Restaurants and trade-fair hosts need a waiter and reception robot: a human-looking figure that carries drinks and small dishes on two tiers of trays. It saves staff the walk between counter and tables, greets guests, stops at the right table and returns when a guest tells it to.

It works indoors on smooth, dry floors. It follows the magnetic tape already laid there (30 mm wide, 1 mm thick) and reads 125 kHz tags in the floor. Anyone must be able to stop it with a flat hand. It must not roll when switched off, yet staff must then be able to wheel it away. Battery and electronics must be reachable while it stands.

We are a small workshop for sheet metal and plastic housings, building in lots. We can't pay for steel moulds for large covers, and we have no laminating room.

| Need | Target or limit |
|---|---|
| Volume | 200 a year |
| Works cost | 4,000 euros at most |
| Width, length | must pass a 600 mm aisle; 750 mm long at most |
| Height | 1.35 to 1.75 m |
| Turning on the spot | within a 900 mm circle |
| Empty mass | 50 kg at most |
| Payload | 15 kg, shared evenly by two tiers |
| Flat area of each tier | 300 x 190 mm at least |
| Height of the tiers | between 0.65 and 1.1 m |
| Speed on the level | 0.5 m/s at least |
| Ramps | 1:12, loaded, any heading; holds when off |
| Stop, loaded, level | within 0.25 m once braking starts |
| Obstacles ahead | sensed 0.5 m beyond the front edge, at foot and tray height |
| Working day | 10 h at 48 W average, 24 V system |

**Design reasoning**

**Fifteen kilos held out in front**

The trays decide this machine. To look carried by a figure they must hang in front of its waist, and a flat area of 300 x 190 mm asks, with rims and sloping sides, for trays of at least 345 x 235. I make the lower one 380 x 255 and the upper one 420 x 295. Their load then lies about 0.27 m ahead of the body's axis and about 0.91 m up, over a base that must pass a 600 mm aisle.

I give the body a bell skirt 508 mm across, which leaves 46 mm each side in the aisle and hides the chassis. For the balance I work with 45 kg empty, summed by groups, with its centre 17 mm behind the axis and 373 mm up. With 15 kg on the trays that becomes (45 x 17 - 15 x 273) / 60 = -56 mm, so 56 mm ahead, and about 508 mm up. These centres are estimates until a robot is weighed.

Two driven wheels steer by their difference in speed, and castors carry the rest. With four castors, in pairs front and rear, the front pair has to stand close together to swing inside the skirt. The loaded centre then lies only 43 mm inside the tipping line when the castors swing inward. Less the lift of the sprung tyres that leaves 18 N m, and 18 / (589 N x 0.508 m) is 3.4 degrees. A 1:12 ramp is 4.8. A third pair, 183 mm out at the sides, raises the lever to 92 mm and the limit to 7.2 degrees. So there are six castors.

The battery is the counterweight. A day takes 48 W x 10 h = 480 Wh. A 20 Ah pack would hold 512 Wh, and be drained daily. At half the mass it would also leave only 26 N m against tipping forward, or 53 N of braking before the rear castors lift. I choose one LiFePO4 pack of 25.6 V, 40 Ah and 11.5 kg and put it at the very back. It gives 43 N m and 96 N, counting that braking also unloads the sprung tyres, and a day takes 47% of it.

**Wheels that must grip without carrying**

Rigid drive wheels among six castors would lose the floor at the first hollow, so each sits on a sprung trailing arm. The coil spring gives 5.3 N/mm x 11.2 mm = 59 N; with the unit's own weight each tyre presses with about 85 N. Rubber buffers end the swing at 5 degrees each way, which is 8 mm at the wheel. The pivot lies 45 mm above the floor and 95 mm ahead of the axle, so driving forward presses the tyre down by 45/95 of the thrust. Braking takes the same share away: at a friction of 0.6 the tyres slide at 2 x 0.6 x 85 / (1 + 0.6 x 45/95) = 79 N.

The axle stands 45 mm ahead of the skirt's middle. The tray corners then sweep a circle of 814 mm. With the axle in the middle it would be 896, with almost nothing to spare.

Climbing 1:12 takes 49 N plus about 12 N of rolling drag, or 2.3 N m at each 150 mm wheel. A 60 W motor gives 0.19 N m; through 36:1, with a quarter lost, that is 5.1. At 3,000 rpm the robot runs at 0.65 m/s. The spring-applied brake of 0.08 N m on each motor gives 2 x 0.08 x 36 / 0.075 = 77 N. In a stop the gears' friction adds to that, with the same quarter up to 77 / 0.75 = 102 N. At a friction of 0.6 the tyres slide first, but on a floor that grips above about 0.77 the rear castors lift at 96 N, so the larger base asked for below must raise that limit over 102. Motor, gearhead, brake and wheel are bought; the gearhead's bearings take 400 N across the shaft, so the wheel sits directly on it.

The arms are laser-cut, bent 4.76 mm steel. Their pivot forks each sit on two dowels, one in a slot, so the wheels run straight without adjustment.

**A steel skeleton inside soft covers**

Moving arms would need motors, brakes and a safety case, and nothing in the brief has to be handed over. The cost aim settles it: the figure is rigid, and guests take things themselves.

Hollow plastic arms would creep under the trays, so each has a core of square steel tube. Payload and rack put 84 N on each forearm, 0.22 m ahead of the front elbow screw. That is 18.5 N m, and in the 19.05 x 3 mm tube at its screw hole about 35 N/mm². Steel arm stubs lead the load into a shoulder bar on a 38.1 x 1.9 mm mast. There it is about 50 N m, or 17 N/mm², and the mast's bending lets the trays sink less than 1 mm.

The base plate is 6.35 mm steel, 480 mm across: weight this near the floor is welcome, and it takes the castors' M6 threads directly. The two decks above are 4.76 mm aluminium on hexagon pillars. All plates are laser-cut, which needs no tools at 200 a year.

The rack is two bent aluminium brackets screwed to the forearm tubes, with a sheet frame under each tray. Bent lips on the frames, and the brackets beside the lower tray, keep the trays from sliding, and the trays lift off for washing.

**Covers without steel moulds**

Skirt and torso are open shells, so I vacuum-form them from ABS. A bell pulls off a tool only in halves: a front panel and waistband stay on, and two sides lap over them. Head and arms are closed hollow shapes; rotomoulding makes each in one piece from PA6, and the openings are milled or drilled afterwards. Small fittings such as hooks, seam strips and shoulder caps are printed in PA12.

Five hooks hold each side's edge against the shell under it, and two screws above the hem lock it down. Once the hatch and those screws are off they lift away, the left one on its charging lead, which is then unplugged. The boards are then within reach, and the battery comes out backward after its keeper.

**Senses, wiring and the hand that stops it**

Tape sensors stand 65 to 87 mm before and behind the axle, 25 mm above the floor, with a tag reader at the rear. Ahead look two infrared sensors near the hem, a wide-angle one lower down on each side of them, an ultrasonic one below the waist, and one under each front corner of the upper tray, where that tray's load can't mask it. A touch key on each bracket sends the robot home, and a loudspeaker at the waist greets guests.

The emergency stop sits in the back, on a yellow disc. Its red mushroom head, 40 mm across, stands clear of its collar by more than its stroke, so a flat hand presses it fully. From in front, though, it lies over half a metre behind the trays' edge, so a second head within reach there has to be placed. The stop cuts the drive relay and closes both brakes, whatever the controller does. A small button in the waistband opens the brakes while it is held.

The loom climbs beside the mast. The leads to keys and tray sensors run inside the arms, through holes that pass their plugs. Motor leads have slack for the springs.

Assembly starts from the base plate: castors, sensors and pillars, then the drive units from the sides, then the middle deck with the mast, which preloads the springs. Boards and top deck follow, then the skirt front over the mast, torso, arms, head and rack. Battery, skirt sides, hatch and trays come last.

**Against the brief**

- Width 508, length about 673 and height about 1,548 mm: met. Turning circle 814 mm: met.
- Mass: my first estimate is 40 kg and the sum by groups 45; both are under 50. The larger base asked for below must fit into the 5 kg left, which 0.1 m² more of its steel plate would use up. To be summed again, and weighed.
- Payload 15 kg, 7.5 on each tray: met by calculation in the arm steel and mast; the rack's sheet parts and the screwed shoulder joints are to be load-tested.
- Flat area: the smaller tray has about 335 x 210 mm. Met. The faces lie at 780 and 977 mm. Met.
- Speed 0.65 m/s: met.
- Ramp: 7.2 degrees against 4.8 in the worst heading with the castors swung inward (8.1 with them trailing), and the brakes hold 77 N against 49. Met by calculation on the slope itself; the centre of mass and the crossing of the ramp's foot, where the side castors can lift, are to be tested. Without them the limit is 3.4 degrees, so the larger base asked for below must lift that over 4.8 too. At the foot the drive wheels, 119 mm behind the front castors' contact and 254 ahead of the rear ones', drop 119 x 254 / 373 / 12 = 6.8 mm of their 8, so castors set further apart need more wheel travel.
- Stop: with the brakes, 77 N / 60 kg = 1.28 m/s², so 0.17 m. Met, though on a floor with friction below about 0.58 the tyres slide at less than these 77 N. In an ordinary halt a ramp of 0.5 m/s² would take about 0.42 m, a miss, so on the level the drivers brake at 1 m/s². That takes 60 N, under both the slide and the lift limit, and gives 0.65² / (2 x 1) = 0.21 m, to be tested with full glasses.
- Obstacles: met at tray height. The line 0.5 m beyond the trays lies 535 mm ahead of the two sensors there, whose 45 degrees take in 535 x tan 22.5° = 222 mm each way: out to 142 + 222 = 364 mm, where the skirt needs 254, and from about 0.74 to 1.19 m up. The hem sensors reach about 0.63 m beyond the trays, but both look along the middle line from 145 and 170 mm up, so alone they would miss the target at foot height to either side of it, and for anything lower. Hence the two wide-angle sensors, 90 mm up and turned 15 degrees outward, each with 8 x 8 zones over 45 degrees. The line 0.5 m beyond the trays lies 676 mm ahead of them. There each covers from 676 x tan 7.5° - 65 = 24 mm past the middle to 65 + 676 x tan 37.5° = 584 mm out, where the skirt needs 254. The skirt tips them 1 degree down, so the row of zones under their middle takes in heights from 90 - 676 x tan 1° = 78 mm down to 90 - 676 x tan 6.6° = 12 mm. Met by calculation at foot height; to be tested on shiny floors and before a ramp, which they could take for an obstacle.
- Working day: met, with 47% of the new pack.
- Volume: met; at 200 a year no piece that we make needs an injection mould.
- Cost: not costed, so the 4,000 euros aren't shown to be kept; parts, labour and tools have to be summed before release. Rigid arms, formed covers, stock tube and laser-cut plate serve it.

Three weak spots must go. A lasting sideways push of about 53 N at the shoulder topples the loaded robot, by estimate, and a forward one of about 36 N if its castors are blocked. Skirt, base plate and castors must therefore grow outward into the 46 mm that the aisle leaves each side, and forward under the trays; how far, and what push is safe among guests, has to be worked out and tested, and it costs clearance and weight. Nothing looks backward or sideways, so it only creeps in reverse; as the trays also swing round blind in a turn, it needs obstacle sensors at the sides and back. Their places, their cover from the floor to the trays and their leads in skirt sides that lift off have to be worked out. A flat stop button would be no emergency stop to ISO 13850, hence the mushroom head, but the circuit behind it isn't yet to that standard: if the drive relay's one contact welds, the motors' 2 x 5.1 / 0.075 = 136 N can pull through the brakes' 77. What guards against that has to be worked out. The rest I accept. A replacement battery must weigh as much as this one, and the pack's size is to be confirmed with its supplier. The hem clears the floor by 22 mm and the castors are 50 mm, so it stays a machine for smooth floors.

To the buyer: the model that follows doesn't yet have the larger base with its wheel travel, the sensors at the sides and back, or the stop circuit to the standard, with its second head. These three and the cost sum hold up its release.

design.py (build123d, millimetres) builds the pieces and their assembly, and ends with product, the parts list, where each made piece names the folder of its shop programs. Its other words: bodies: what moves as one, the first standing still; joins: how the copies of a body hold; joints: a tree, each at 0 in the pose drawn; holds_by: the pair that keeps a setting, or hand, or load; stops: copies that meet at the end of a range; rolls: how it runs on the floor; springs: their two ends; cables: drawn only; order: each copy with the way it comes from, and how far; show: about six seconds of the product at work; along: threaded on before the wire is fixed; carries: the load of its use; yearly: how many are made in a year; spec: the ratings, loads, sizes and flows of such a product; drives: what moves each axis; tools: tool points with their payload. Part 1 of 4:

FILE: design.py
"""Humanoid waiter robot with a two-tier tray rack. It faces -y; its left hand is at +x."""

import functools
import math

from build123d import *


# ---------------------------------------------------------------- shells
WALL, FRONT_WALL, THIN_WALL = 3, 3.5, 2.5
BOND, LAP_BOND = 0.2, 0.15  # glue lines: in butt joints, and under parts that lie on a wall
SEAM, OPEN_SEAM = 0.08, 0.4  # each half of a shell ends so far short of the middle: bonded, and dry
STRIP_W, STRIP_T = 24, 2  # a strip backs each seam and keeps its two edges flush
DRAFT = 1.5

# Skirt: outside radius and height, from below the hem to above the waist
SKIRT = [(249, 0), (253, 60), (254, 130), (248, 250), (233, 400), (211, 530), (181, 660), (142, 800), (118, 880), (106, 925), (99, 970), (96, 1020)]
HEM, WAIST, SIDE_TOP, SKIRT_TOP = 22, 990, 905, 998
LAP = 0.6  # the sides lift off for service: they lap the front panel and the waistband with this play, and meet in a seam at the back
PANEL = WALL + LAP
HOOKS = [(60, 73), (250, 75), (440, 77), (630, 81), (845, 105)]  # each side's edge hangs in the shell under it: height, angle from the front
HOOK = [(7.5, 0), (-2.5, 0), (-2.5, -4.3), (-8, -6.3), (-8, -8.5), (0, -8.5)]  # (up, outward) from its bonded foot
HOOK_W, HOOK_HOLE, HOOK_HOLE_UP, SIDE_LIFT = 12, 25, 8, 10
SIDE_SCREW_UP, SIDE_SCREW_HOLE = 15, 5  # two screws above the hem lock each side down on its hooks
WAIST_STRIP, BACK_STRIP = (806, 988), (190, 470)
SIDE_EDGE = [(-101, HEM - 20), (-81, 420, 3000), (-30, 790, 400), (16, SIDE_TOP - 14, 70), (80, SIDE_TOP + 8)]  # (y, z, radius)
HATCH = [(74, 890, 60), (112, 570, 30)]  # half outline (x, z, radius)
HATCH_GAP, HATCH_LEDGE, HATCH_SUNK = 1, 22, LAP - 0.1
HATCH_SCREWS = [(72, 815), (96, 610)]  # (x, z) on each side
HATCH_SCREW_HOLE, HATCH_NUT_D, HATCH_NUT_L = 4.5, 12, 6
WAISTBAND = [(170, 800), (120, 790, 15), (150, 488, 20)]  # half outline; its lower part is the hatch's ledge
BUTTON_HOLE, START_Z, SONAR_Z, SONAR_D, SONAR_HOLE = 22.5, 882, 842, 18, 18.5
SONAR_HEAD, WEDGE_T = 24, 5  # two wedge washers level the range sensor in the sloping skirt
TOE_ZS, TOE_D, TOE_HOLE = (170, 145), 12, 12.2
SHOE_Z, SHOE_TURN = 90, 15  # a wide-angle sensor on each side of the front, just above the base plate and turned outward
CHARGE_X, CHARGE_Z, CHARGE_D, CHARGE_HOLE = 26, 125, 12, 12.2
RELEASE_Z, RELEASE_TURN, RELEASE_HOLE = 950, 110, 12.2  # the brakes' release button, behind the left elbow, under the hand that pushes
SPEAKER_Z, SPEAKER_PORT = 945, 46

# Torso and head lean back together; their rows are measured from the waist along that lean
LEAN = 5
UPPER = Location((0, 0, WAIST), (-LEAN, 0, 0))
# Rows: height, half width, depth from the seam, fullness (2 is an ellipse), place and height of the chest's crease
TORSO_FRONT = [(-110, 119, 107, 2.05, 50, 0), (-75, 109, 101, 2.05, 50, 0), (-35, 102, 98, 2.05, 50, 0), (0, 99, 98, 2.05, 50, 0), (30, 101, 97, 2.1, 54, 1), (70, 109, 99, 2.2, 62, 4),
               (120, 120, 104, 2.3, 76, 9), (165, 130, 111, 2.4, 90, 10), (195, 139, 111, 2.4, 98, 8), (225, 143, 98, 2.4, 102, 3), (250, 140, 81, 2.4, 100, 0), (266, 130, 69, 2.3, 90, 0),
               (282, 99, 57, 2.1, 70, 0), (297, 62, 47, 2, 40, 0), (309, 44, 43, 2, 30, 0), (322, 42, 42, 2, 30, 0), (340, 42, 42, 2, 30, 0)]
BACK_DEPTHS = [130, 117, 106, 100, 95, 92, 93, 95, 95, 92, 84, 75, 63, 51, 43, 42, 42]
TORSO_BACK = [(h, half, back, n, 50, 0) for (h, half, _, n, _, _), back in zip(TORSO_FRONT, BACK_DEPTHS)]
CREASE_W = 20
SHOULDER_X, SHOULDER_H, NECK_H, NECK_D = 136, 224, 322, 84
BIB = [(125, 0), (94, 0, 12), (62, -66, 90), (0, -102, 58)]  # half outline (x, height, radius)
GRILLE_H, GRILLE_HOLE, GRILLE_PITCH, GRILLE_RINGS = -54, 2.5, 7.5, 3
STOP_H = 205
STOP_DISC, STOP_DISC_T = 60, 1.5  # the yellow ground behind the emergency stop
NAPE_H, NAPE_ANGLES, NAPE_HOLE = 316, (30, 90, 150), 3.4  # the head's three screws
FLASH = [(-36, 53, 10), (-14, 19, 22), (36, 33, 50), (62, 67, 8), (58, 87, 5), (14, 59, 90)]  # seen at 45 degrees: (across, height, radius)
FLASH_T, FLASH_EDGE = 2, 1.2

# Head rows: height, half width, depth in front, depth behind
HEAD = [(319, 42, 42, 42), (336, 42, 43, 42), (345, 45, 54, 44), (356, 52, 67, 49), (375, 64, 77, 60), (400, 76, 84, 75), (430, 85, 89, 89), (468, 88, 92, 97)]
CROWN = 92
VISOR = [(0, 474, 130), (83, 490, 24), (66, 422, 78), (0, 372, 40)]  # half outline (x, height, radius)
VISOR_T, VISOR_SUNK, VISOR_GAP = 2, 0.6, 0.8
VISOR_SEAT, VISOR_LEDGE = VISOR_SUNK + VISOR_T + BOND, 6  # it lies on foam tape in a moulded recess

# Arm rows: a point of the back or lower edge (y, z), one of the front or upper edge, depth outward and inward from ARM_X, fullness inward
ARM_X = 170
ARM = [(23, 1254, 15, 1254, 4, 9, 3), (35, 1251, 3, 1251, 17, 28, 3.4), (47, 1243, -9, 1243, 30, 39, 3.8), (56, 1230, -19, 1230, 39, 43, 4), (59, 1210, -24, 1210, 44, 44, 4), (55, 1186, -29, 1186, 45, 41, 3.6),
       (50, 1168, -32, 1168, 44, 31, 2.7), (44, 1148, -35, 1148, 43, 26, 2.3), (31, 1100, -43, 1100, 40, 26, 2.2), (15, 1040, -54, 1044, 36, 27, 2.2), (4, 992, -61, 1016, 34, 29, 2.2),
       (-6, 953, -66, 1002, 32, 30, 2.2), (-28, 931, -73, 994, 31, 31, 2.2), (-72, 928, -90, 985, 28, 33, 2.2), (-125, 930, -128, 978, 22, 35, 2.4), (-180, 933, -180, 980, 17, 36, 2.6),
       (-222, 932, -222, 986, 16, 50, 2.6), (-270, 931, -270, 992, 16, 60, 2.6), (-308, 936, -308, 991, 16, 54, 2.5), (-330, 946, -330, 984, 13, 36, 2.3), (-340, 960, -340, 970, 4, 9, 2)]
SLEEVE_Z, SLEEVE_LIP, SHOULDER_GAP = 1150, 6, 1.2
SHOULDER_RIM = 2  # the cap's mouth toward the torso has a square land
PALM_Z, PALM_Y, PALM_R = 968, -120, 8.5  # in front of PALM_Y the forearm is open above, under the rack
HAND_LEAD, LEAD_HOLE, FINGER_HOLE = (-290, 955), 16, 25.4 * 15 / 16  # the leads pass with their plugs on; the forearm tube passes the finger tips
ELBOW_ACCESS = 12  # two holes under the elbow, for its screws

# Trays: width, depth, y of the middle
UPPER_TRAY, LOWER_TRAY = (420, 295, -257), (380, 255, -290)
TRAY_H, TRAY_T, TRAY_RIM, TRAY_R, TRAY_SLOPE, TRAY_FILLET = 18, 2.6, 11, 34, 32, 3

# Rack
SHEET, PLATE, THIN_SHEET = 3.04, 4.76, 1.52
RACK_COAT = 0.07  # the powder coat on which the trays lie
RACK_X, RACK_LOW = 192, 771  # the brackets' inner faces, and their underside
LEG_Y, LEG_Z, LEG_W, LEG_SLANT, LEG_R = -233, 921, 58, 15, 16
TOP_RAIL, LOW_RAIL, RAIL_H, RAIL_FLANGE = (-340, -165), (-365, -205), 23, 42
RACK_SCREW_YS, SHELF_SCREW_YS = (-185, -245, -305), (-225, -345)
LONG_LIP, SHORT_LIP, LIP_L, LIP_PLAY, SUPPORT_BAND = 290, 90, 11, 1, 48  # the long lips stiffen the span between the brackets
SUPPORT_R, SUPPORT_WINDOW_R = 12, 20
KEY_W, KEY_H, KEY_D, KEY_FACE, KEY_PITCH = 50, 86, 26, 2, 60
INLINE, INLINE_AT, SHOULDER_PLUG_X = (40, 12, 9), (50, -345), 108
LOOKOUT, LOOKOUT_AT = (42, 20, 13), (142, -372)  # an obstacle sensor under each front corner of the upper tray, where no load masks it
LOOKOUT_SCREWS, LOOKOUT_THREAD, LOOKOUT_WINDOW = 28, 7, (18, 7, 0.5)

# ---------------------------------------------------------------- inside
CLEAR = {3: 3.4, 4: 4.5, 5: 5.5, 6: 6.6, 8: 9}
COUNTERSINK = {3: 6.8, 4: 9}
PITCH = {3: 0.5, 4: 0.7, 5: 0.8, 6: 1, 8: 1.25}

# Chassis
BASE_Z, BASE_T, BASE_D, DECK_D = 70, 6.35, 480, 380
PILLAR_XY, PILLAR_AF, LOW_PILLAR, HIGH_PILLAR, PILLAR_THREAD = 112, 15.875, 100, 300, 20
NOSE_PILLAR = (0, -175)  # a fifth low pillar, between the front castors
BASE_TOP = BASE_Z + BASE_T
DECK_Z = BASE_TOP + LOW_PILLAR
DECK_TOP = DECK_Z + PLATE
TOP_DECK_Z = DECK_TOP + HIGH_PILLAR
TOP_DECK_TOP = TOP_DECK_Z + PLATE
DRIVE_BAY = [(22, -85, 8), (161, -85, 6), (161, -126, 6), (260, -126), (260, 36), (162, 36, 6), (162, -5, 6), (22, -5, 8)]  # the left one; it is open to the rim
MIDDLE_WINDOWS = [[(86, -142, 12), (86, -106, 12)], [(46, 26, 12), (46, 92, 12)], [(22, 124, 12), (22, 215, 12)]]  # half outlines
SIDE_WINDOWS = [[(78, 22, 10), (138, 22, 10), (138, 90, 10), (78, 90, 10)], [(102, 134, 8), (166, 134, 8), (128, 176, 8), (102, 176, 8)]]
TOP_DECK = [(128, -130, 14), (128, 62, 12), (177, 94, 5), (162, 118, 5), (122, 130, 12), (40, 130, 20), (14, 200, 5)]  # half outline, with an ear for each upper lug
WAY_D, WAY_BORE, WAY_BARB = 25, 21, 0.5  # cable ways, each with a snap bush
DECK_WAYS, TOP_WAYS = [(80, 35), (-80, 35), (70, -25), (-70, -25)], [(65, -22), (-65, -22), (65, 45), (-65, 45)]
LUG_W, LUG_H, LUG_IN, CLINCH_HOLE, PIN_HOLE = 22, 26, 10, 8.7, 7.5
LOWER_LUG, UPPER_LUG = (226, BASE_TOP, 89), (188, TOP_DECK_TOP, 101)  # radius of the screw or pin, height, bend
# Each lug's shell, its angle from the front, and how much further out than the front panel that shell's inside lies
FRONT_LUGS = [("Skirt front", a, 0) for a in (0, 40, 320)]
SIDE_LUGS = [(shell, a, FRONT_WALL + LAP) for shell, angles in (("Skirt left", (122, 150)), ("Skirt right", (210, 238))) for a in angles]  # these stay on the base
LOWER_LUGS = FRONT_LUGS + SIDE_LUGS
UPPER_LUGS = [("Waistband", 180, 0), ("Skirt left", 122, FRONT_WALL + LAP), ("Skirt right", 238, FRONT_WALL + LAP)]

# Castors, 50 mm with a 60 x 60 plate: a pair in front, at the sides and behind, each as far out as its swing in the skirt allows
CASTOR_AT = [(side * x, y) for x, y in ((65, -184), (183, 76), (60, 189)) for side in (1, -1)]
CASTOR_D, CASTOR_W, CASTOR_PLATE, CASTOR_T, CASTOR_HOLES, CASTOR_HOLE, CASTOR_OFF, CASTOR_HUB, CASTOR_AXLE, CASTOR_RACE, CASTOR_RH = 50, 20, 60, 2, 48, 6.2, 20, 25, 6, 40, 8

# Drive unit: the wheel sits on the gearhead's shaft; stations along it are measured from the gearhead's face
WHEEL_D, WHEEL_W, TRACK, HUB_D, HUB_RIM, HUB_WEB, HUB_BOSS, HUB_L, TYRE_R = 150, 40, 376, 126, 5, 6, 32, 30, 4
AXLE_Y, AXLE_Z = -45, WHEEL_D / 2  # ahead of the middle, so that the tyres carry their share of the trays
MOTOR_X, GEARHEAD, GEARHEAD_L, MOTOR_D, MOTOR_L, BRAKE_D, BRAKE_L, PILOT, PILOT_L, MOTOR_PCD = 155, 60, 42, 57, 58, 44, 24, 50, 3, 70
SHAFT_D, SHAFT_L, COLLAR_D, COLLAR_L, END_THREAD = 14, 35, 17, 5.5, 14
MOTOR_RPM, MOTOR_WATTS, RATIO, BRAKE_TORQUE = 3000, 60, 36, 0.08
WHEEL_KEY, WHEEL_KEY_AT, HUB_KEYWAY = (5, 25, 3), 20, 9.3  # DIN 6885 A: width, length, depth in the shaft
WHEEL_WASHER = (20, 5.3, 1.5)
FIT = 0.04
TYRE_AT = (TRACK - WHEEL_W) / 2 - MOTOR_X

# Suspension: each yoke trails from a low pivot, so that driving forward presses its tyre down
PIVOT_Y, PIVOT_Z, SWING = -140, 45, 5  # degrees each way: 8 mm at the wheel
YOKE_HALF, YOKE_NOSE, YOKE_FOLD, YOKE_FLANGE, YOKE_FLANGE_W, YOKE_RELIEF = 35, 16, 116, 32, 40, 6
BOSS_D, BOSS_L, BOSS_HOLE, PIN_D, PIN_THREAD, END_PLAY = 22.225, 40, 22.5, 12, 14, 0.8  # bent fork, boss and bushes use 0.64 of that play at worst
BUSH_OD, BUSH_BORE, BUSH_L, BUSH_FLANGE, BUSH_T = 14, 12.06, 12, 20, 1  # its bore is E10 once it is pressed in
FORK_W, FORK_SCREW, FORK_DOWEL = 30, (10, 6), (11, -7.5)  # two screws on one diagonal of its back, two dowels on the other
DOWEL_D, DOWEL_L = 5, 10  # the dowels, and the pin in its reamed cheeks, hold each wheel straight within 0.3 degrees
DOWEL_TIGHT, DOWEL_SLIP = DOWEL_D - FIT / 2, DOWEL_D + FIT / 2  # reamed: in the base plate, and in the fork
DOWEL_SLOT = 1  # the fork's second seat is so much longer than wide, in line with the first: the dowels' distance may stray
PIVOT_WASHER = (18, 6.4, 1.6)  # ISO 7093
PIVOT_X = MOTOR_X + PLATE + 1 - BOSS_L / 2
FORK_GAP = BOSS_L + 2 * BUSH_T + END_PLAY
PIN_L = FORK_GAP + 2 * PLATE
BUFFER_D, BUFFER_H, BUFFER_THREAD, BUFFER_AT = 20, 20, 8, (152, 8)
SPRING_X, SEAT_D, SEAT_H = 136, 22.225, 7
SPRING_D, SPRING_WIRE, SPRING_COILS, SPRING_FREE = 28.5, 2.8, 7, 62  # 5.3 N/mm, 59 N as fitted: with the unit's weight, about 85 N on each tyre
SPRING_Z = YOKE_FOLD + 2 * PLATE

# One steel-cased LiFePO4 pack at the very back, where it balances the trays; it lifts out once its keeper is off
BATTERY, BATTERY_Y, BATTERY_WALL, BATTERY_PLAY = (181, 148, 230), 146, 25, 0.8
BATTERY_PAD, POLE_WELL = (174, 142, 2), (23, 19, 16)
PLUS_POLE, MINUS_POLE = [((BATTERY[0] - POLE_WELL[0]) / 2, end * (BATTERY[1] - POLE_WELL[1]) / 2, BATTERY[2]) for end in (1, -1)]
BATTERY_Z = BASE_TOP + THIN_SHEET + BATTERY_PAD[2]
BATTERY_TOP = BATTERY_Z + BATTERY[2]
TRAY_TAB, TRAY_TAB_W = (62, 60), 16
DECK_NOTCH = (93.5, 70, 3)  # half width, front edge, radius
KEEPER_W, KEEPER_HALF, KEEPER_FOOT, KEEPER_SCREW = 30, 92.5, 19, (106, 147)
FOAM, FOAM_SQUEEZED = (150, 25, 6), 4
KEEPER_TOP = BATTERY_TOP + FOAM_SQUEEZED + THIN_SHEET
FUSE, FUSE_X = (16, 30, 14), 50
CHARGE_LOOP_Z = KEEPER_TOP + 38

# Sensors under the base; the tape sensors stand before and behind the axle
TAPE, TAPE_Y, TAPE_Z, TAPE_SCREWS, TAPE_PITCH = (160, 22, 20), 65, 25, 80, 56
TAPE_BRACKET_W, TAPE_FLANGE, TAPE_FLANGE_Y, TAPE_SLOT = 110, 23, 49, 6
TAG, TAG_Y, TAG_SCREWS, TAG_STANDOFF = (76, 60, 16), 108, 64, 30  # it hangs clear of the steel, 24 above the floor

# Mast and arm steel: square tubes, each with its wall
MAST, MAST_WALL, MAST_Y, TUBE_R = 38.1, 1.9, 18, 4
FOOT, FOOT_T, FOOT_HOLES, FOOT_VENT, MAST_COLLAR, COLLAR_HOLES, COLLAR_PLAY = 104, 6.35, 80, 20, 90, 68, 0.7
MAST_CAP, WAIST_PLATE, WAIST_PLATE_TOP = (64, 48), [(27, -9, 4), (84, -7, 6), (84, 11, 6), (27, 45, 4)], 1008
WAIST_PIN, WAIST_PIN_D, WAIST_PIN_L, WAIST_PIN_HOLE, STRIP_FOOT = (75, 2), 8, 12, 9, (12, 8)  # the torso's seam strips stand in the waist plate
SEAM_STRIP, SADDLE, SADDLE_RING = (19, 180, 3), (124, 255, 308), (92, 294)  # heights and thickness; half width and heights; diameter and lowest height
BAR, BAR_WALL, BAR_L, STUB, HEAVY_WALL, BAR_SCREW_XS = 31.75, 2.3, 120, 25.4, 3, (12, 26)  # the stubs have 1.8 of play, for the tubes' tolerance and weld seam
STUB_X = 2.6  # they stop on the neck socket's middle screw
CORE_X, POST, POST_SLANT, POST_OVER = 168, 25.4, 12, 18
ELBOW_PLATE, ELBOW_SCREW_YS = [(8, -30, 5), (16.5, -16, 4), (16.5, 17, 5)], (0, -22.5)  # from the post's foot; half outline
FOREARM, FOREARM_YS, FINGER_Y = 19.05, (-338, -21), -312
SHOULDER_AT = (UPPER * Pos(0, 0, SHOULDER_H)).position
POST_AT = Location((CORE_X, SHOULDER_AT.Y, SHOULDER_AT.Z), (-POST_SLANT, 0, 0))
FOREARM_Z = PALM_Z - FOREARM / 2
POST_L = (SHOULDER_AT.Z - PALM_Z - FOOT_T) / math.cos(math.radians(POST_SLANT))
ELBOW_Y = SHOULDER_AT.Y - POST_L * math.sin(math.radians(POST_SLANT))
MAST_L = SHOULDER_AT.Z - (BAR / 2 + FOOT_T) / math.cos(math.radians(LEAN)) - (MAST_Y - SHOULDER_AT.Y) * math.tan(math.radians(LEAN)) - DECK_TOP - FOOT_T
STUB_LIFT = (BAR - 2 * BAR_WALL - STUB) / 2  # the screws draw each stub up against the bar

# Neck
SOCKET_D, SOCKET_BORE, SOCKET_FLOOR, SOCKET_WAY_Y, NECK_WAY = 77, 70, 6, 25, 12
SPIGOT_L, SPIGOT_COLLAR, SPIGOT_BORE, SPIGOT_WAY_Y = 20, 11, 58, 18
NECK_BORE = 80  # routed in the head; the spigot stops on its floor
EYE_H, EYE_POST_Y, EYE_POST_W, EYE_FOOT, EYE_FOOT_Y, EYE_SCREWS, EYE_SCREW_UP, EYE_STANDOFF = 446, -32, 32, 24, -10, 20, 8, 20
SPEAKER_D, SPEAKER_DEEP, SPEAKER_SUNK = 50, 16, 15

# Boards: size, place, and where the plugs stand on them
BOARD_T, STANDOFF, BOARD_EDGE = 1.6, 8, 5
MAIN_BOARD, MAIN_AT, MAIN_POSTS_Y = (170, 90), (0, -100), 29.5
MAIN_PLUGS = {"supply": (-74, 0), "charger": (-71, -13), "release": (77, 0),
              **{name: (-63 + 18 * k, 38) for k, name in enumerate(("right driver", "right key", "voice", "eyes", "stop", "radio", "left key", "left driver"))},
              **{name: (-63 + 18 * k, -38) for k, name in enumerate(("front tape", "tag", "sonar", "upper toe", "lower toe", "start", "coil", "rear tape"))},
              "left brake": (66, 16), "right brake": (66, -16), "left shoe": (36, -20), "right shoe": (-36, -20)}
DRIVER_BOARD, DRIVER_AT = (110, 70), (135, 30)  # lengthwise along y
DRIVER_PLUGS = {"supply": (-22, -27), "phases": (14, -27), "halls": (18, 29), "bus": (-18, 29)}
EYE_BOARD, EYE_PLUG, EYE_X, EYE_R, EYE_LAMPS = (100, 40), (30, -14), 32, 15, 6
RAIL, RAIL_Y, RAIL_SCREWS = (130, 35, 7.5), 105, 110  # top-hat rail to EN 60715
DEVICES = {"Fuse holder": (-30, 17.5, 60), "Breaker": (-8, 18, 68), "Relay": (20, 27, 62), "Return terminal": (42, 14, 46)}  # x, width, height
DEVICE_L = 80
MODULE, MODULE_AT, MODULE_SCREWS = (50, 60, 20), (70, -85), 72

# Panel parts
BUTTON_D, BUTTON_HEAD, BUTTON_CAP, BUTTON_TRAVEL, BUTTON_DEPTH = 22, 25, 17, 3, 30
BEZEL_H, RING_LIGHT = 2.2, (14, 11.5)
START_PROUD, STOP_PROUD = 0.3, BUTTON_TRAVEL + 0.8  # a flat hand takes the stop through its whole stroke
STOP_HEAD, STOP_HEAD_H = 40, 10
RELEASE_D, RELEASE_PITCH, RELEASE_THREAD, RELEASE_DEPTH, RELEASE_HEAD, RELEASE_BEZEL, RELEASE_CAP, RELEASE_TRAVEL = 12, 0.75, 12, 18, 14, 1.5, 9, 1.5

# What it carries
TIN_D, TIN_H, TINS = 118, 175, [(-82, -262, 0), (72, -262, 0), (0, -262, 1)]
CHARGER, CHARGER_AT, CHARGER_CAP, CHARGER_FLUTES = (130, 70, 58), (40, -315), 2, (8, 42, 47, 52)


# ================================================================ outlines and lofts
def rounded(corners):
    """A face with these corners (u, v) or (u, v, radius)."""
    points, edges, ends = [Vector(*c[:2]) for c in corners], [], []
    for k, corner in enumerate(corners):
        here, radius = points[k], corner[2] if len(corner) > 2 else 0
        back, on = (points[k - 1] - here).normalized(), (points[(k + 1) % len(points)] - here).normalized()
        half = math.radians(back.get_angle(on)) / 2
        ends.append((here + back * radius / math.tan(half), here + on * radius / math.tan(half)))
        if radius:
            edges.append(Edge.make_three_point_arc(ends[-1][0], here + (back + on).normalized() * radius * (1 / math.sin(half) - 1), ends[-1][1]))
    assert all((ends[k][0] - ends[k - 1][1]).dot(points[k] - points[k - 1]) > 0 for k in range(len(ends))), f"two radii run into each other: {corners}"
    edges += [Edge.make_line(ends[k - 1][1], ends[k][0]) for k in range(len(ends))]
    face = Face(Wire(edges))
    return face if face.normal_at().Z > 0 else -face


def both_sides(half):
    """The corners of an outline that is symmetric about u = 0, from those of its right half."""
    return list(half) + [(-c[0], *c[1:]) for c in reversed(half) if c[0]]


def grown(corners, by):
    """The corners of the outline that runs so far outside this one."""
    points, out = [Vector(*c[:2]) for c in corners], []
    sense = math.copysign(1, sum(a.cross(b).Z for a, b in zip(points, points[1:] + points[:1])))
    for k, corner in enumerate(corners):
        come, go = (points[k] - points[k - 1]).normalized(), (points[(k + 1) % len(points)] - points[k]).normalized()
        moved = points[k] + (come + go).cross(Vector(0, 0, sense)) * by / (1 + come.dot(go))
        radius = corner[2] + by * math.copysign(1, come.cross(go).Z * sense) if len(corner) > 2 and corner[2] else 0
        out.append((moved.X, moved.Y, max(radius, 0)))
    return out


def even(rows, count):
    """So many rows at even steps, on curves that pass through the given ones and never overshoot them."""
    steps = [math.dist(a[:4], b[:4]) ** 0.8 for a, b in zip(rows, rows[1:])]
    rates = [[(v - u) / h for u, v in zip(a, b)] for a, b, h in zip(rows, rows[1:], steps)]
    slopes = [rates[0], *([2 * p * q / (p + q) if p * q > 0 else 0 for p, q in zip(a, b)] for a, b in zip(rates, rates[1:])), rates[-1]]
    out = []
    for i in range(count):
        s, k = i * sum(steps) / (count - 1), 0
        while k < len(steps) - 1 and s > steps[k]:
            s, k = s - steps[k], k + 1
        t, h = s / steps[k], steps[k]
        out.append([(1 + 2 * t) * (1 - t) ** 2 * a + t * (1 - t) ** 2 * h * p + t * t * (3 - 2 * t) * b + t * t * (t - 1) * h * q for a, b, p, q in zip(rows[k], rows[k + 1], slopes[k], slopes[k + 1])])
    return out


def arch(half, depth, n, count, draft=0.0):
    """Points (across, deep) of half a section, from side to side."""
    points = []
    for k in range(count):
        c, s = math.cos(math.pi * k / (count - 1)), abs(math.sin(math.pi * k / (count - 1)))
        reach = (abs(c) ** n + s ** n) ** (-1 / n)
        points.append(((half - depth * s * reach * math.tan(math.radians(draft))) * c * reach, depth * s * reach))
    return points


def sunk(sections, under, closed):
    """The sections' points so far below the skin; the first and the last section stay flat."""
    out, last = [], len(sections) - 1
    for i, points in enumerate(sections):
        count, middle, moved = len(points), sum(points, Vector()) / len(points), []
        for k, point in enumerate(points):
            round_about = points[(k + 1) % count] - points[k - 1] if closed else points[min(k + 1, count - 1)] - points[max(k - 1, 0)]
            normal = (sections[min(i + 1, last)][k] - sections[max(i - 1, 0)][k]).cross(round_about).normalized()
            moved.append(point - normal * math.copysign(1, normal.dot(point - middle)) * under)
        if i in (0, last):
            square, centre = (points[0] - middle).cross(points[count // 4] - middle).normalized(), sum(moved, Vector()) / count
            moved = [p - square * (p - centre).dot(square) for p in moved]
        out.append(moved)
    return out


def slope(points, k):
    """How far a curve through the points advances for each of them, at the first, the last or one well between."""
    if k == 0:
        return (18 * points[1] - 11 * points[0] - 9 * points[2] + 2 * points[3]) / 6
    if k == len(points) - 1:
        return -slope(points[::-1], 0)
    return (8 * (points[k + 1] - points[k - 1]) - points[k + 2] + points[k - 2]) / 12


def whole_body(rings, under=0.0):
    """The solid through these closed sections, or the one so far below its skin."""
    wires = []
    for points in sunk(rings, under, True):
        count, span = len(points), len(points) // 4
        way = lambda k: slope(points * 3, count + k)
        wires.append(Wire([Edge.make_spline((points + points)[k:k + span + 1], [way(k), way(k + span)], parameters=list(range(span + 1)), scale=False) for k in range(0, count, span)]))
    return Solid.make_loft(wires)


def half_body(arches, pull, under=0.0, past=0.0, foot=0.0):
    """The solid through these arches, which rise along pull from the seam. past: how far it reaches beyond the seam; foot."""
    wires = []
    for points in sunk(arches, under, False):
        for k in (0, -1):
            points[k] -= pull * ((points[k] - arches[0][0]).dot(pull) + past)
        flare = (points[0] - points[-1]).normalized() * foot * math.tan(math.radians(2 * DRAFT))
        base = [points[-1], points[-1] - pull * foot - flare, points[0] - pull * foot + flare, points[0]] if foot else [points[-1], points[0]]
        middle = len(points) // 2
        quarters = [Edge.make_spline(points[k:k + middle + 1], [slope(points, k), slope(points, k + middle)], parameters=list(range(middle + 1)), scale=False) for k in (0, middle)]
        wires.append(Wire([*quarters, *(Edge.make_line(a, b) for a, b in zip(base, base[1:]))]))
    return Solid.make_loft(wires)


def domed(ring, way):
    """Sections that close a moulding beyond this one, as far as way reaches; the last of them comes first."""
    middle = sum(ring, Vector()) / len(ring)
    return [[middle + (p - middle) * (1 - (1 - math.cos(math.radians(a))) * way.length / (p - middle).length) + way * math.sin(math.radians(a)) for p in ring] for a in (82, 55, 28)]


FRONT, BACK, LEFT, RIGHT, UP, DOWN = Vector(0, -1, 0), Vector(0, 1, 0), Vector(1, 0, 0), Vector(-1, 0, 0), Vector(0, 0, 1), Vector(0, 0, -1)
BOTTOM, TOP = (Align.CENTER, Align.CENTER, Align.MIN), (Align.CENTER, Align.CENTER, Align.MAX)
DOME = 12  # the closed ends of the rotomouldings, which are routed off


@functools.cache
def torso_arches(side):
    """side: -1 the chest, 1 the back."""
    return [[Vector(x, side * (y + crease * math.exp(-((abs(x) - at) / CREASE_W) ** 2) * min(2 * y / depth, 1)), h) for x, y in arch(half, depth, n, 29, DRAFT)]
            for h, half, depth, n, at, crease in even(TORSO_FRONT if side < 0 else TORSO_BACK, 46)]


@functools.cache
def head_rings():
    brow, *sizes = HEAD[-1]
    crown = [(brow + CROWN * math.sin(math.radians(a)), *(s * math.cos(math.radians(a)) for s in sizes)) for a in (15, 30, 45, 60, 74, 87)]
    rings = [[Vector(x, y, h) for x, y in arch(half, back, 2, 13)[:-1]] + [Vector(-x, -y, h) for x, y in arch(half, front, 2, 13)[:-1]] for h, half, front, back in even(HEAD + crown, 38)]
    return [ring[1:] + ring[:1] for ring in domed(rings[0], DOWN * DOME) + rings]


@functools.cache
def arm_rings():
    """The left arm, from the top of the shoulder to the finger tips."""
    rings = []
    for y0, z0, y1, z1, outward, inward, n in even(ARM, 58):
        a, b = Vector(ARM_X, y0, z0), Vector(ARM_X, y1, z1)
        middle, half, way = (a + b) / 2, (a - b).length / 2, (a - b).normalized()
        ring = [middle + way * u + LEFT * v for u, v in arch(half, outward, 2, 13)[:-1]] + [middle - way * u - LEFT * v for u, v in arch(half, inward, n, 13)[:-1]]
        rings.append(ring[1:] + ring[:1])
    return rings


@functools.cache
def torso_body(side, under=0.0, past=0.0):
    return half_body(torso_arches(side), BACK * side, under, past)


@functools.cache
def head_body(under=0.0):
    return whole_body(head_rings(), under)


@functools.cache
def arm_body(under=0.0):
    first = max(k for k, ring in enumerate(arm_rings()) if ring[0].Z > SLEEVE_Z + 1)
    return whole_body(domed(arm_rings()[first], UP * DOME) + arm_rings()[first:], under)


@functools.cache
def shoulder_body(under=0.0):
    return whole_body([ring for ring in arm_rings() if ring[0].Z > SLEEVE_Z - 45], under)


def hit(shape, start, way):
    """Where a line from start first meets the shape, and the outward normal there, as a plane."""
    point, normal = min(shape.find_intersection_points(Axis(start, way)), key=lambda found: (found[0] - Vector(start)).length)
    return Plane(point, z_dir=normal if normal.dot(Vector(way)) < 0 else -normal)


def pierce(planes, d, depth=8):
    """Holes through a shell, each square to its face."""
    with Locations(*planes):
        Cylinder(d / 2, 2 * depth, mode=Mode.SUBTRACT)


# ================================================================ skirt
@functools.cache
def skirt_line(under):
    """The skirt's profile in the XZ plane, so far below the skin of its sides."""
    skin = Edge.make_spline([Vector(r, 0, z) for r, z in SKIRT])
    return Edge.make_spline([skin @ (k / 24) + (skin % (k / 24)).cross(BACK) * under for k in range(25)])


def on_skirt(z, under, turn=0.0, x=None):
    """A plane on the skirt at that height, facing outward; turned so many degrees from the front toward the left, or at x on the back."""
    line, low, high = skirt_line(under), 0.0, 1.0
    for _ in range(24):
        low, high = ((low + high) / 2, high) if (line @ ((low + high) / 2)).Z < z else (low, (low + high) / 2)
    point, up = line @ low, line % low
    angle = turn - 90 if x is None else math.degrees(math.acos(x / point.X))
    return Plane(point.rotate(Axis.Z, angle), x_dir=BACK.rotate(Axis.Z, angle), z_dir=BACK.cross(up).rotate(Axis.Z, angle))


@functools.cache
def skirt_body(way, under, past=0.0, foot=0.0):
    """The half of the bell that looks toward way, so far below the skin of its sides."""
    start = math.degrees(math.atan2(way.Y, way.X)) - 90
    return half_body([[(skirt_line(under) @ (k / 24)).rotate(Axis.Z, start + a) for a in range(0, 181, 6)] for k in range(25)], way, 0, past, foot)


def skirt_wall(way, under, low, high, thickness=WALL, seam=SEAM):
    """That half, one wall thick, between two heights."""
    with BuildPart() as wall:
        add(skirt_body(way, under))
        split(bisect_by=Plane.XY.offset(low))
        split(bisect_by=Plane.XY.offset(high), keep=Keep.BOTTOM)
        add(skirt_body(way, under + thickness, 1), mode=Mode.SUBTRACT)
        split(bisect_by=Plane(way * seam, z_dir=way))
    return wall.part


def hatch_outline(by=0.0):
    return rounded(grown(both_sides(HATCH), by))


def hatch_screws():
    return [on_skirt(z, HATCH_SUNK, x=side * x) for x, z in HATCH_SCREWS for side in (1, -1)]


def side_cut():
    """What is trimmed from the front of a skirt side, seen along x."""
    return rounded([*SIDE_EDGE, (SIDE_EDGE[-1][0], SIDE_TOP + 60), (-300, SIDE_TOP + 60), (-300, HEM - 20)])


def hook_seats(*sides):
    """On the inside of the skirt's sides."""
    return [on_skirt(z, WALL + LAP_BOND, side * turn) for side in sides for z, turn in HOOKS]


def hook_holes(way):
    """Those in the shell that looks toward way."""
    return [Plane(seat.from_local_coords((0, HOOK_HOLE_UP, LAP_BOND - LAP)), z_dir=seat.z_dir) for seat in hook_seats(1, -1) if seat.origin.dot(way) > 0]


def side_screws(shell=None):
    """On the skin, in line with the threads of the sides' lugs."""
    return [Plane(place * lug_thread().location).offset(WALL + 0.38) for place, (owner, *_) in zip(lug_places(LOWER_LUG, SIDE_LUGS), SIDE_LUGS) if shell in (None, owner)]


def waistband_outline():
    return rounded(both_sides([(WAISTBAND[0][0], SKIRT_TOP + 30), *WAISTBAND]))


def release_seat():
    return on_skirt(RELEASE_Z, PANEL, RELEASE_TURN)


def shoe_seats():
    """Left, then right."""
    return [on_skirt(SHOE_Z, PANEL, side * SHOE_TURN) for side in (1, -1)]


def make_skirt_front():
    with BuildPart() as p:
        add(skirt_wall(FRONT, PANEL, HEM, SKIRT_TOP, FRONT_WALL))
        pierce(hook_holes(FRONT), HOOK_HOLE)
        pierce([on_skirt(START_Z, PANEL)], BUTTON_HOLE)
        pierce([on_skirt(z, PANEL) for z in TOE_ZS], TOE_HOLE)
        pierce(shoe_seats(), TOE_HOLE)
        with BuildSketch(Plane.XZ):
            with Locations((0, SPEAKER_Z)):
                Circle(SPEAKER_PORT / 2)
            with Locations((0, SONAR_Z)):
                Circle(SONAR_HOLE / 2)
        extrude(amount=300, mode=Mode.SUBTRACT)
    return p.part


def make_waistband():
    with BuildPart() as p:
        add(skirt_wall(BACK, PANEL, HEM, SKIRT_TOP, FRONT_WALL))
        extrude(Plane.XZ * waistband_outline(), 300, both=True, mode=Mode.INTERSECT)
        extrude(Plane.XZ * hatch_outline(-HATCH_LEDGE), 300, both=True, mode=Mode.SUBTRACT)
        pierce(hatch_screws(), HATCH_SCREW_HOLE, 10)
        pierce(hook_holes(BACK), HOOK_HOLE)
        pierce([release_seat()], RELEASE_HOLE)
    return p.part


@functools.cache
def skirt_side():
    with BuildPart() as p:
        add(skirt_wall(LEFT, 0, HEM, SIDE_TOP, seam=OPEN_SEAM))
        extrude(Plane.YZ * side_cut(), 300, both=True, mode=Mode.SUBTRACT)
        extrude(Plane.XZ * hatch_outline(HATCH_GAP), -300, mode=Mode.SUBTRACT)
        pierce(side_screws("Skirt left"), SIDE_SCREW_HOLE)
    return p.part


def make_skirt_left():
    with BuildPart() as p:
        add(skirt_side())
        pierce([on_skirt(CHARGE_Z, 0, x=CHARGE_X)], CHARGE_HOLE)
    return p.part


def mirrored(part):
    with BuildPart() as p:
        add(part)
        mirror(about=Plane.YZ, mode=Mode.REPLACE)
    return p.part


def make_skirt_right():
    return mirrored(skirt_side())


def make_hatch():
    with BuildPart() as p:
        add(skirt_wall(BACK, HATCH_SUNK, HATCH[1][1] - 20, HATCH[0][1] + 20))
        extrude(Plane.XZ * hatch_outline(), -300, mode=Mode.INTERSECT)
        pierce(hatch_screws(), HATCH_SCREW_HOLE)
    return p.part


def skirt_strip(way, under, heights):
    """A strip up the inside of the skirt, where it looks toward way."""
    with BuildPart() as p:
        add(skirt_wall(way, under + LAP_BOND, *heights, STRIP_T))
        with Locations(Plane((0, 0, 0), x_dir=UP, z_dir=way)):
            Box(3 * WAIST, STRIP_W, BASE_D, align=BOTTOM, mode=Mode.INTERSECT)
    return p.part


def make_waist_strip():
    return skirt_strip(LEFT, PANEL + FRONT_WALL, WAIST_STRIP)


def make_back_strip():
    """It is bonded to the left side, and the right side lies on it."""
    return skirt_strip(BACK, WALL, BACK_STRIP)


def make_side_hook():
    with BuildPart() as p:
        extrude(Plane.YZ * rounded(HOOK), HOOK_W / 2, both=True)
    return p.part


def make_sensor_wedge():
    """Its square face lies on z = 0, and its thick side toward +y."""
    slant = math.degrees(math.asin(on_skirt(SONAR_Z, PANEL).z_dir.Z))
    with BuildPart() as p:
        Cylinder(SONAR_HEAD / 2, 2 * WEDGE_T, align=TOP)
        drill([(0, 0)], SONAR_HOLE)
        split(bisect_by=Plane((0, 0, -WEDGE_T), z_dir=UP.rotate(Axis.X, -slant)))
    return p.part


# ================================================================ torso and head
def torso_half(side, low):
    with BuildPart() as p:
        add(torso_body(side))
        add(torso_body(side, WALL, 1), mode=Mode.SUBTRACT)
        with Locations((0, side * (100 + SEAM), low)):
            Box(2 * SHOULDER_X, 200, NECK_H - BOND - low, align=BOTTOM, mode=Mode.INTERSECT)
    return p.part


def bib_cut():
    return rounded(both_sides([(BIB[0][0], -140), *BIB]))


def grille():
    """The loudspeaker's holes (x, height): one in the middle, and rings round it."""
    return [(0, GRILLE_H)] + [(ring * GRILLE_PITCH * math.cos(a := 2 * math.pi * k / (6 * ring)), GRILLE_H + ring * GRILLE_PITCH * math.sin(a)) for ring in range(1, GRILLE_RINGS + 1) for k in range(6 * ring)]


def nape_screws():
    return [Plane(Vector(NECK_D / 2, 0, NAPE_H).rotate(Axis.Z, a), z_dir=LEFT.rotate(Axis.Z, a)) for a in NAPE_ANGLES]


@functools.cache
def stop_seat():
    return hit(torso_body(1), (0, 300, STOP_H), FRONT)


def make_torso_front():
    with BuildPart() as p:
        add(torso_half(-1, BIB[-1][1] + 4))
        extrude(Plane.XZ * bib_cut(), 300, both=True, mode=Mode.SUBTRACT)
        with BuildSketch(Plane.XZ):
            with Locations(*grille()):
                Circle(GRILLE_HOLE / 2)
        extrude(amount=300, mode=Mode.SUBTRACT)
    return p.part


def make_torso_back():
    with BuildPart() as p:
        add(torso_half(1, 0))
        pierce([stop_seat()], BUTTON_HOLE)
        pierce(nape_screws(), NAPE_HOLE)
    return p.part


def make_stop_disc():
    """It follows the curve of the back."""
    seat, body = stop_seat(), torso_body(1)
    with BuildPart() as p:
        with Locations(seat):
            Cylinder(STOP_DISC / 2, 20)
        add(Pos(*(seat.z_dir * (BOND + STOP_DISC_T))) * body, mode=Mode.INTERSECT)
        add(Pos(*(seat.z_dir * BOND)) * body, mode=Mode.SUBTRACT)
        pierce([seat], BUTTON_HOLE)
    return p.part


def torso_lining(room, thickness=None):
    """What lies against the inside of chest and back within this room: a layer, or all of it."""
    halves = [torso_body(side, WALL + LAP_BOND) & room for side in (-1, 1)]
    return [half - torso_body(side, WALL + LAP_BOND + thickness, 1) for side, half in zip((-1, 1), halves)] if thickness else halves


@functools.cache
def make_left_seam_strip():
    """Its foot has an upright pin that drops into the waist plate."""
    (low, high, t), (foot_w, foot_h) = SEAM_STRIP, STRIP_FOOT
    upright = UPPER.inverse() * Pos(*WAIST_PIN, WAIST_PLATE_TOP + 2)
    wall = [Edge.make_spline([hit(torso_body(math.copysign(1, y), WALL + LAP_BOND), (300, y * STRIP_W / 6, low + (high - low) * k / 12), RIGHT).origin for y in (-3, -1, 1, 3)]) for k in range(13)]
    sections = [Wire([edge, Pos(-t, 0, 0) * edge, *(Edge.make_line(edge @ end, edge @ end + RIGHT * t) for end in (0, 1))]) for edge in wall]
    reach = (wall[0] @ 0.5).X - t / 2 - WAIST_PIN[0]
    pin = turned([(0, -WAIST_PIN_L), (WAIST_PIN_D / 4, -WAIST_PIN_L), (WAIST_PIN_D / 2, WAIST_PIN_D * 0.75 - WAIST_PIN_L), (WAIST_PIN_D / 2, 1), (0, 1)])
    with BuildPart() as p:
        add(Solid.make_loft(sections))
        with Locations(upright * Pos(-foot_w / 2, 0, 0)):
            Box(reach + foot_w / 2, foot_w, foot_h, align=(Align.MIN, Align.CENTER, Align.MIN))
        add(upright * pin)
    return p.part


def make_right_seam_strip():
    return mirrored(make_left_seam_strip())


def make_neck_saddle():
    """It backs both shoulder seams, and fills the wedge between neck socket and shell."""
    (half, low, high), (ring_d, ring_low) = SADDLE, SADDLE_RING
    layer = torso_lining(Pos(0, 0, low) * Box(2 * half, STRIP_W, high - low, align=BOTTOM), STRIP_T)
    filling = torso_lining(Pos(0, 0, ring_low) * Cylinder(ring_d / 2, high - ring_low, align=BOTTOM))
    with BuildPart() as p:
        add(layer + filling)
        drill([(0, 0)], SOCKET_D + 2 * LAP_BOND)
    return p.part


@functools.cache
def make_left_flash():
    with BuildPart() as p:
        add(torso_body(-1, -BOND - FLASH_T))
        extrude(Plane.XZ.rotated((0, 0, 45)) * rounded(FLASH), 200, mode=Mode.INTERSECT)
        add(torso_body(-1, -BOND, 1), mode=Mode.SUBTRACT)
        fillet(p.faces().filter_by(GeomType.BSPLINE).sort_by(Axis.X)[-1].edges(), FLASH_EDGE)
    return p.part


def make_right_flash():
    return mirrored(make_left_flash())


def visor_outline(by=0.0):
    return rounded(grown(both_sides(VISOR), by))


def visor_bevel(under):
    """The room inside the 45 degree bevel round the visor's seat, or inside its like so far below the skin."""
    rim, count = Plane.XZ * visor_outline().outer_wire(), 60
    seats = [hit(head_body(VISOR_SEAT), rim @ (k / count) + FRONT * 200, BACK) for k in range(count)]
    outward = [seat.z_dir.cross(seats[(k + 1) % count].origin - seats[k - 1].origin).normalized() for k, seat in enumerate(seats)]
    low, high = ([seat.origin + way * (up + under * math.tan(math.pi / 8)) + seat.z_dir * (up - under) for seat, way in zip(seats, outward)] for up in (-1, VISOR_SEAT + 1))
    rings = [[Vector(p.X, -20, p.Z) for p in low], low, high, [Vector(p.X, -120, p.Z) for p in high]]
    return Solid.make_loft([Wire([Edge.make_spline(ring, periodic=True, parameters=list(range(count + 1)))]) for ring in rings], ruled=True)


@functools.cache
def head_moulding(under=0.0):
    """The head with the visor's recess, so far below its skin."""
    with BuildPart() as recess:
        add(visor_bevel(under))
        add(head_body(VISOR_SEAT + under), mode=Mode.SUBTRACT)
    with BuildPart() as p:
        add(head_body(under))
        add(recess.part, mode=Mode.SUBTRACT)
    return p.part


def make_head():
    with BuildPart() as p:
        add(head_moulding())
        add(head_moulding(WALL), mode=Mode.SUBTRACT)
        split(bisect_by=Plane.XY.offset(NECK_H + BOND))
        extrude(Plane.XZ * visor_outline(-VISOR_LEDGE), 200, mode=Mode.SUBTRACT)
        with Locations((0, 0, NECK_H)):
            Cylinder(NECK_BORE / 2, SPIGOT_COLLAR, align=BOTTOM, mode=Mode.SUBTRACT)
    return p.part


def make_visor():
    with BuildPart() as p:
        add(head_body(VISOR_SUNK))
        extrude(Plane.XZ * visor_outline(-VISOR_GAP), 200, mode=Mode.INTERSECT)
        add(head_body(VISOR_SUNK + VISOR_T), mode=Mode.SUBTRACT)
    return p.part

# ================================================================ arms
def palm_cut():
    """What is trimmed from the top of the forearm, seen along x."""
    return rounded([(PALM_Y, PALM_Z + 80), (PALM_Y, PALM_Z - BOND, PALM_R), (-400, PALM_Z - BOND), (-400, PALM_Z + 80)])


def elbow_screws(side):
    return [(side * CORE_X, ELBOW_Y + y) for y in ELBOW_SCREW_YS]


@functools.cache
def make_left_arm():
    with BuildPart() as p:
        add(arm_body())
        add(arm_body(WALL), mode=Mode.SUBTRACT)
        split(bisect_by=Plane.XY.offset(SLEEVE_Z), keep=Keep.BOTTOM)
        extrude(Plane.YZ * palm_cut(), 300, mode=Mode.SUBTRACT)
        with Locations(Plane((CORE_X, FINGER_Y, FOREARM_Z), z_dir=FRONT)):
            Cylinder(FINGER_HOLE / 2, 40, align=BOTTOM, mode=Mode.SUBTRACT)
        with Locations(*on(FOREARM_Z, elbow_screws(1))):
            Cylinder(ELBOW_ACCESS / 2, 40, align=TOP, mode=Mode.SUBTRACT)
        with BuildSketch(Plane.YZ):
            with Locations(HAND_LEAD):
                Circle(LEAD_HOLE / 2)
        extrude(amount=CORE_X - 20, mode=Mode.SUBTRACT)
    return p.part


def make_right_arm():
    return mirrored(make_left_arm())


@functools.cache
def make_left_shoulder():
    with BuildPart() as lip:
        add(shoulder_body(WALL + 0.6))
        split(bisect_by=Plane.XY.offset(SLEEVE_Z - SLEEVE_LIP))
        split(bisect_by=Plane.XY.offset(SLEEVE_Z + 2), keep=Keep.BOTTOM)
    with BuildPart() as room:
        add(shoulder_body(THIN_WALL))
        split(bisect_by=Plane.XY.offset(SLEEVE_Z + 4))
        split(bisect_by=Plane.YZ.offset(SHOULDER_X + SHOULDER_GAP))
        mouth = room.faces().filter_by(Plane.YZ)[0]
        split(bisect_by=Plane.YZ.offset(SHOULDER_X + SHOULDER_GAP + SHOULDER_RIM))
        extrude(mouth, 2 * SHOULDER_RIM, both=True)
        with Locations(POST_AT * Pos(0, 0, POST_OVER)):  # the seat on the post's top
            Box(POST + 6, POST + 6, 60, align=BOTTOM, mode=Mode.SUBTRACT)
    with BuildPart() as p:
        add(shoulder_body())
        split(bisect_by=Plane.XY.offset(SLEEVE_Z + BOND))
        add(lip.part)
        add(room.part, mode=Mode.SUBTRACT)
        add(shoulder_body(WALL + 2.6).split(Plane.XY.offset(SLEEVE_Z + 6), Keep.BOTTOM), mode=Mode.SUBTRACT)
        with Locations((SHOULDER_X + SHOULDER_GAP, 0, WAIST + SHOULDER_H)):
            Box(40, 140, 140, align=(Align.MAX, Align.CENTER, Align.CENTER), mode=Mode.SUBTRACT)
        with Locations(POST_AT):  # the slot by which it passes the stub, toward the armpit
            Box(50, STUB + 5, 100, align=(Align.MAX, Align.CENTER, Align.MAX), mode=Mode.SUBTRACT)
    return p.part


def make_right_shoulder():
    return mirrored(make_left_shoulder())


# ================================================================ trays and rack
def tray_plug(width, depth, under):
    """The room above a tray's face, or above a face so far under it: the well and the flat round it. The rim's top is z = 0."""
    slant, rim = math.tan(math.radians(TRAY_SLOPE)), TRAY_RIM - under * math.tan(math.radians(45 - TRAY_SLOPE / 2))
    with BuildPart() as p:
        with BuildSketch(Plane.XY.offset(-under)):
            RectangleRounded(width - 2 * rim, depth - 2 * rim, TRAY_R - rim)
        extrude(amount=-(TRAY_H - TRAY_T), taper=math.degrees(math.atan(slant)))
        fillet(p.faces().sort_by(Axis.Z)[0].edges(), TRAY_FILLET + under)
        with Locations((0, 0, -under)):
            Box(width + 60, depth + 60, 20, align=BOTTOM)
        fillet(p.faces().filter_by(Plane.XY).sort_by(Axis.Z)[1].inner_wires()[0].edges(), TRAY_FILLET + TRAY_T - under)
    return p.part


def tray(width, depth):
    with BuildPart() as p:
        with BuildSketch():
            RectangleRounded(width, depth, TRAY_R)
        extrude(amount=-TRAY_H - 1)
        add(tray_plug(width, depth, TRAY_T), mode=Mode.INTERSECT)
        add(tray_plug(width, depth, 0), mode=Mode.SUBTRACT)
    return p.part


def make_upper_tray():
    return tray(*UPPER_TRAY[:2])


def make_lower_tray():
    return tray(*LOWER_TRAY[:2])


def strip(t, *moves):
    """The section of a bent sheet. It starts at the origin along +u with its thickness above; a move is a flat's length, or (degrees, inside radius) for a bend, upward if positive."""
    here, way, low, high = Vector(), Vector(1, 0), [], []
    for move in moves:
        up = UP.cross(way)
        if isinstance(move, tuple):
            axis = Axis(here + up * (t + move[1] if move[0] > 0 else -move[1]), UP)
            low.append(Edge.make_three_point_arc(*((here - axis.position).rotate(Axis.Z, move[0] * f) + axis.position for f in (0, 0.5, 1))))
            high.append(Edge.make_three_point_arc(*((here + up * t - axis.position).rotate(Axis.Z, move[0] * f) + axis.position for f in (0, 0.5, 1))))
            way = way.rotate(Axis.Z, move[0])
        else:
            low.append(Edge.make_line(here, here + way * move))
            high.append(Edge.make_line(here + up * t, here + up * t + way * move))
        here = low[-1] @ 1
    return Face(Wire([*low, Edge.make_line(here, high[-1] @ 1), *high, Edge.make_line((0, t), (0, 0))]))


def drill(places, d):
    """Holes along z through all that is there."""
    with Locations(*places):
        Cylinder(d / 2, 2000, mode=Mode.SUBTRACT)


def four(x, y, at=(0, 0)):
    return [(at[0] + sx * x, at[1] + sy * y) for sy in (-1, 1) for sx in (1, -1)]


def leg_y(z):
    return LEG_Y + (z - LEG_Z) * math.tan(math.radians(LEG_SLANT))


def bracket_outline(low, high):
    """A rack bracket from the side (y, z), between these heights: two rails and the slanted leg."""
    under, over, half = PALM_Z + SHEET - RAIL_H, RACK_LOW + RAIL_H, LEG_W / 2
    return [(TOP_RAIL[0], high), (TOP_RAIL[0], under, 3), (leg_y(under) - half, under, LEG_R), (leg_y(over) - half, over, LEG_R), (LOW_RAIL[0], over, 3), (LOW_RAIL[0], low),
            (LOW_RAIL[1], low), (LOW_RAIL[1], over, 3), (leg_y(over) + half, over, LEG_R), (leg_y(under) + half, under, LEG_R), (TOP_RAIL[1], under, 3), (TOP_RAIL[1], high)]


def key_screws():
    return [(LEG_Y + s * KEY_PITCH / 2 * math.sin(math.radians(LEG_SLANT)), LEG_Z + s * KEY_PITCH / 2 * math.cos(math.radians(LEG_SLANT))) for s in (-1, 1)]


@functools.cache
def make_left_bracket():
    flat = RAIL_FLANGE - SHEET
    with BuildPart() as p:
        section = strip(SHEET, flat, (90, SHEET), PALM_Z - RACK_LOW - 3 * SHEET, (90, SHEET), flat)
        extrude(Plane.XZ * Pos(RACK_X - RAIL_FLANGE, RACK_LOW) * section, 500, both=True)
        extrude(Plane.YZ * rounded(bracket_outline(RACK_LOW - 5, PALM_Z + 10)), 300, both=True, mode=Mode.INTERSECT)
        for z, ys, d in ((PALM_Z, RACK_SCREW_YS, CLEAR[4]), (RACK_LOW, SHELF_SCREW_YS, 3)):
            with Locations(*[(CORE_X, y, z) for y in ys]):
                Cylinder(d / 2, 3 * SHEET, mode=Mode.SUBTRACT)
        with BuildSketch(Plane.YZ):
            with Locations(*key_screws()):
                Circle(CLEAR[3] / 2)
            with Locations((LEG_Y, LEG_Z)):
                Circle(LEAD_HOLE / 2)
        extrude(amount=300, mode=Mode.SUBTRACT)
    return p.part


def make_right_bracket():
    return mirrored(make_left_bracket())


def lip_start(size):
    """From a tray's middle to where the bend of a support's lip begins."""
    half_turn = math.tan(math.radians(45 - TRAY_SLOPE / 2))
    return size / 2 - TRAY_RIM + (TRAY_T - SHEET) * half_turn - (TRAY_H - TRAY_T) * math.tan(math.radians(TRAY_SLOPE)) + LIP_PLAY


def lips(tray, upper):
    """The direction of each lip, the tray's size that way, and the lip's width."""
    return ((90, tray[1], LONG_LIP), (270, tray[1], LONG_LIP), (0, tray[0], SHORT_LIP), (180, tray[0], SHORT_LIP))[:4 if upper else 2]


def lookout_screws():
    return [(x + dx, y) for x, y in pair(*LOOKOUT_AT) for dx, _ in pair(LOOKOUT_SCREWS / 2, 0)]


def support_sizes(tray, upper):
    """Half width and half depth of a tray support, and its screws: {size: places}."""
    rails = [(s * CORE_X, y) for s in (1, -1) for y in (RACK_SCREW_YS if upper else SHELF_SCREW_YS)]
    screws = {4: rails, 3: lookout_screws()} if upper else {3: rails}
    return RACK_X - 5, lip_start(tray[1]) - 2, {size: [(x, y - tray[2]) for x, y in places] for size, places in screws.items()}


def support(tray, upper):
    """A frame under a tray. Its lips keep the tray from sliding; the lower tray also lies between the brackets."""
    half_w, half_d, screws = support_sizes(tray, upper)
    with BuildPart() as p:
        with BuildSketch():
            RectangleRounded(2 * half_w, 2 * half_d, SUPPORT_R)
            RectangleRounded(2 * (half_w - SUPPORT_BAND), 2 * (half_d - SUPPORT_BAND), SUPPORT_WINDOW_R, mode=Mode.SUBTRACT)
        extrude(amount=SHEET)
        for turn, size, width in lips(tray, upper):
            lip = Plane.XZ * Pos(lip_start(size) - 10, 0) * strip(SHEET, 10, (90 - TRAY_SLOPE, SHEET), LIP_L)
            extrude(lip.rotate(Axis.Z, turn), width / 2, both=True)
        for size, places in screws.items():
            with Locations(*[(x, y, SHEET) for x, y in places]):
                CounterSinkHole(CLEAR[size] / 2, COUNTERSINK[size] / 2, counter_sink_angle=90)
    return p.part


def make_upper_support():
    return support(UPPER_TRAY, True)


def make_lower_support():
    return support(LOWER_TRAY, False)


# ================================================================ chassis plates
def pillars():
    return four(PILLAR_XY, PILLAR_XY)


def low_pillars():
    return pillars() + [NOSE_PILLAR]


def diagonal(x, y):
    return [(x, y), (-x, -y)]


def fork_holes(hole):
    """Over that pair of holes in both forks, which hang upside down."""
    return [(side * PIVOT_X + x, PIVOT_Y - y) for side in (1, -1) for x, y in diagonal(*hole)]


def tape_screws():
    return four(TAPE_SCREWS / 2, TAPE_FLANGE_Y, (0, AXLE_Y))


def castor_screws():
    return [hole for at in CASTOR_AT for hole in four(CASTOR_HOLES / 2, CASTOR_HOLES / 2, at)]


def lug_places(lug, rows):
    return [Rot(0, 0, angle - 90) * Pos(lug[0] + out / math.sin(math.radians(lug[2])), 0, lug[1]) for _, angle, out in rows]


def lug_holes(lug, rows):
    return [(round(place.position.X, 2), round(place.position.Y, 2)) for place in lug_places(lug, rows)]


def board_holes(size, at=(0, 0)):
    return four(size[0] / 2 - BOARD_EDGE, size[1] / 2 - BOARD_EDGE, at)


def main_holes():
    """The corners, and two posts between the rows of plugs."""
    return board_holes(MAIN_BOARD) + [(0, MAIN_POSTS_Y), (0, -MAIN_POSTS_Y)]


def standoffs():
    return [(MAIN_AT[0] + x, MAIN_AT[1] + y) for x, y in main_holes()] + [hole for s in (1, -1) for hole in board_holes(DRIVER_BOARD[::-1], (s * DRIVER_AT[0], DRIVER_AT[1]))]


def left_and_right(corners):
    return [[(side * x, *rest) for x, *rest in corners] for side in (1, -1)]


def pair(x, y):
    return [(x, y), (-x, y)]


def module_screws():
    return [(s * MODULE_AT[0], MODULE_AT[1] + t * MODULE_SCREWS / 2) for s in (1, -1) for t in (1, -1)]
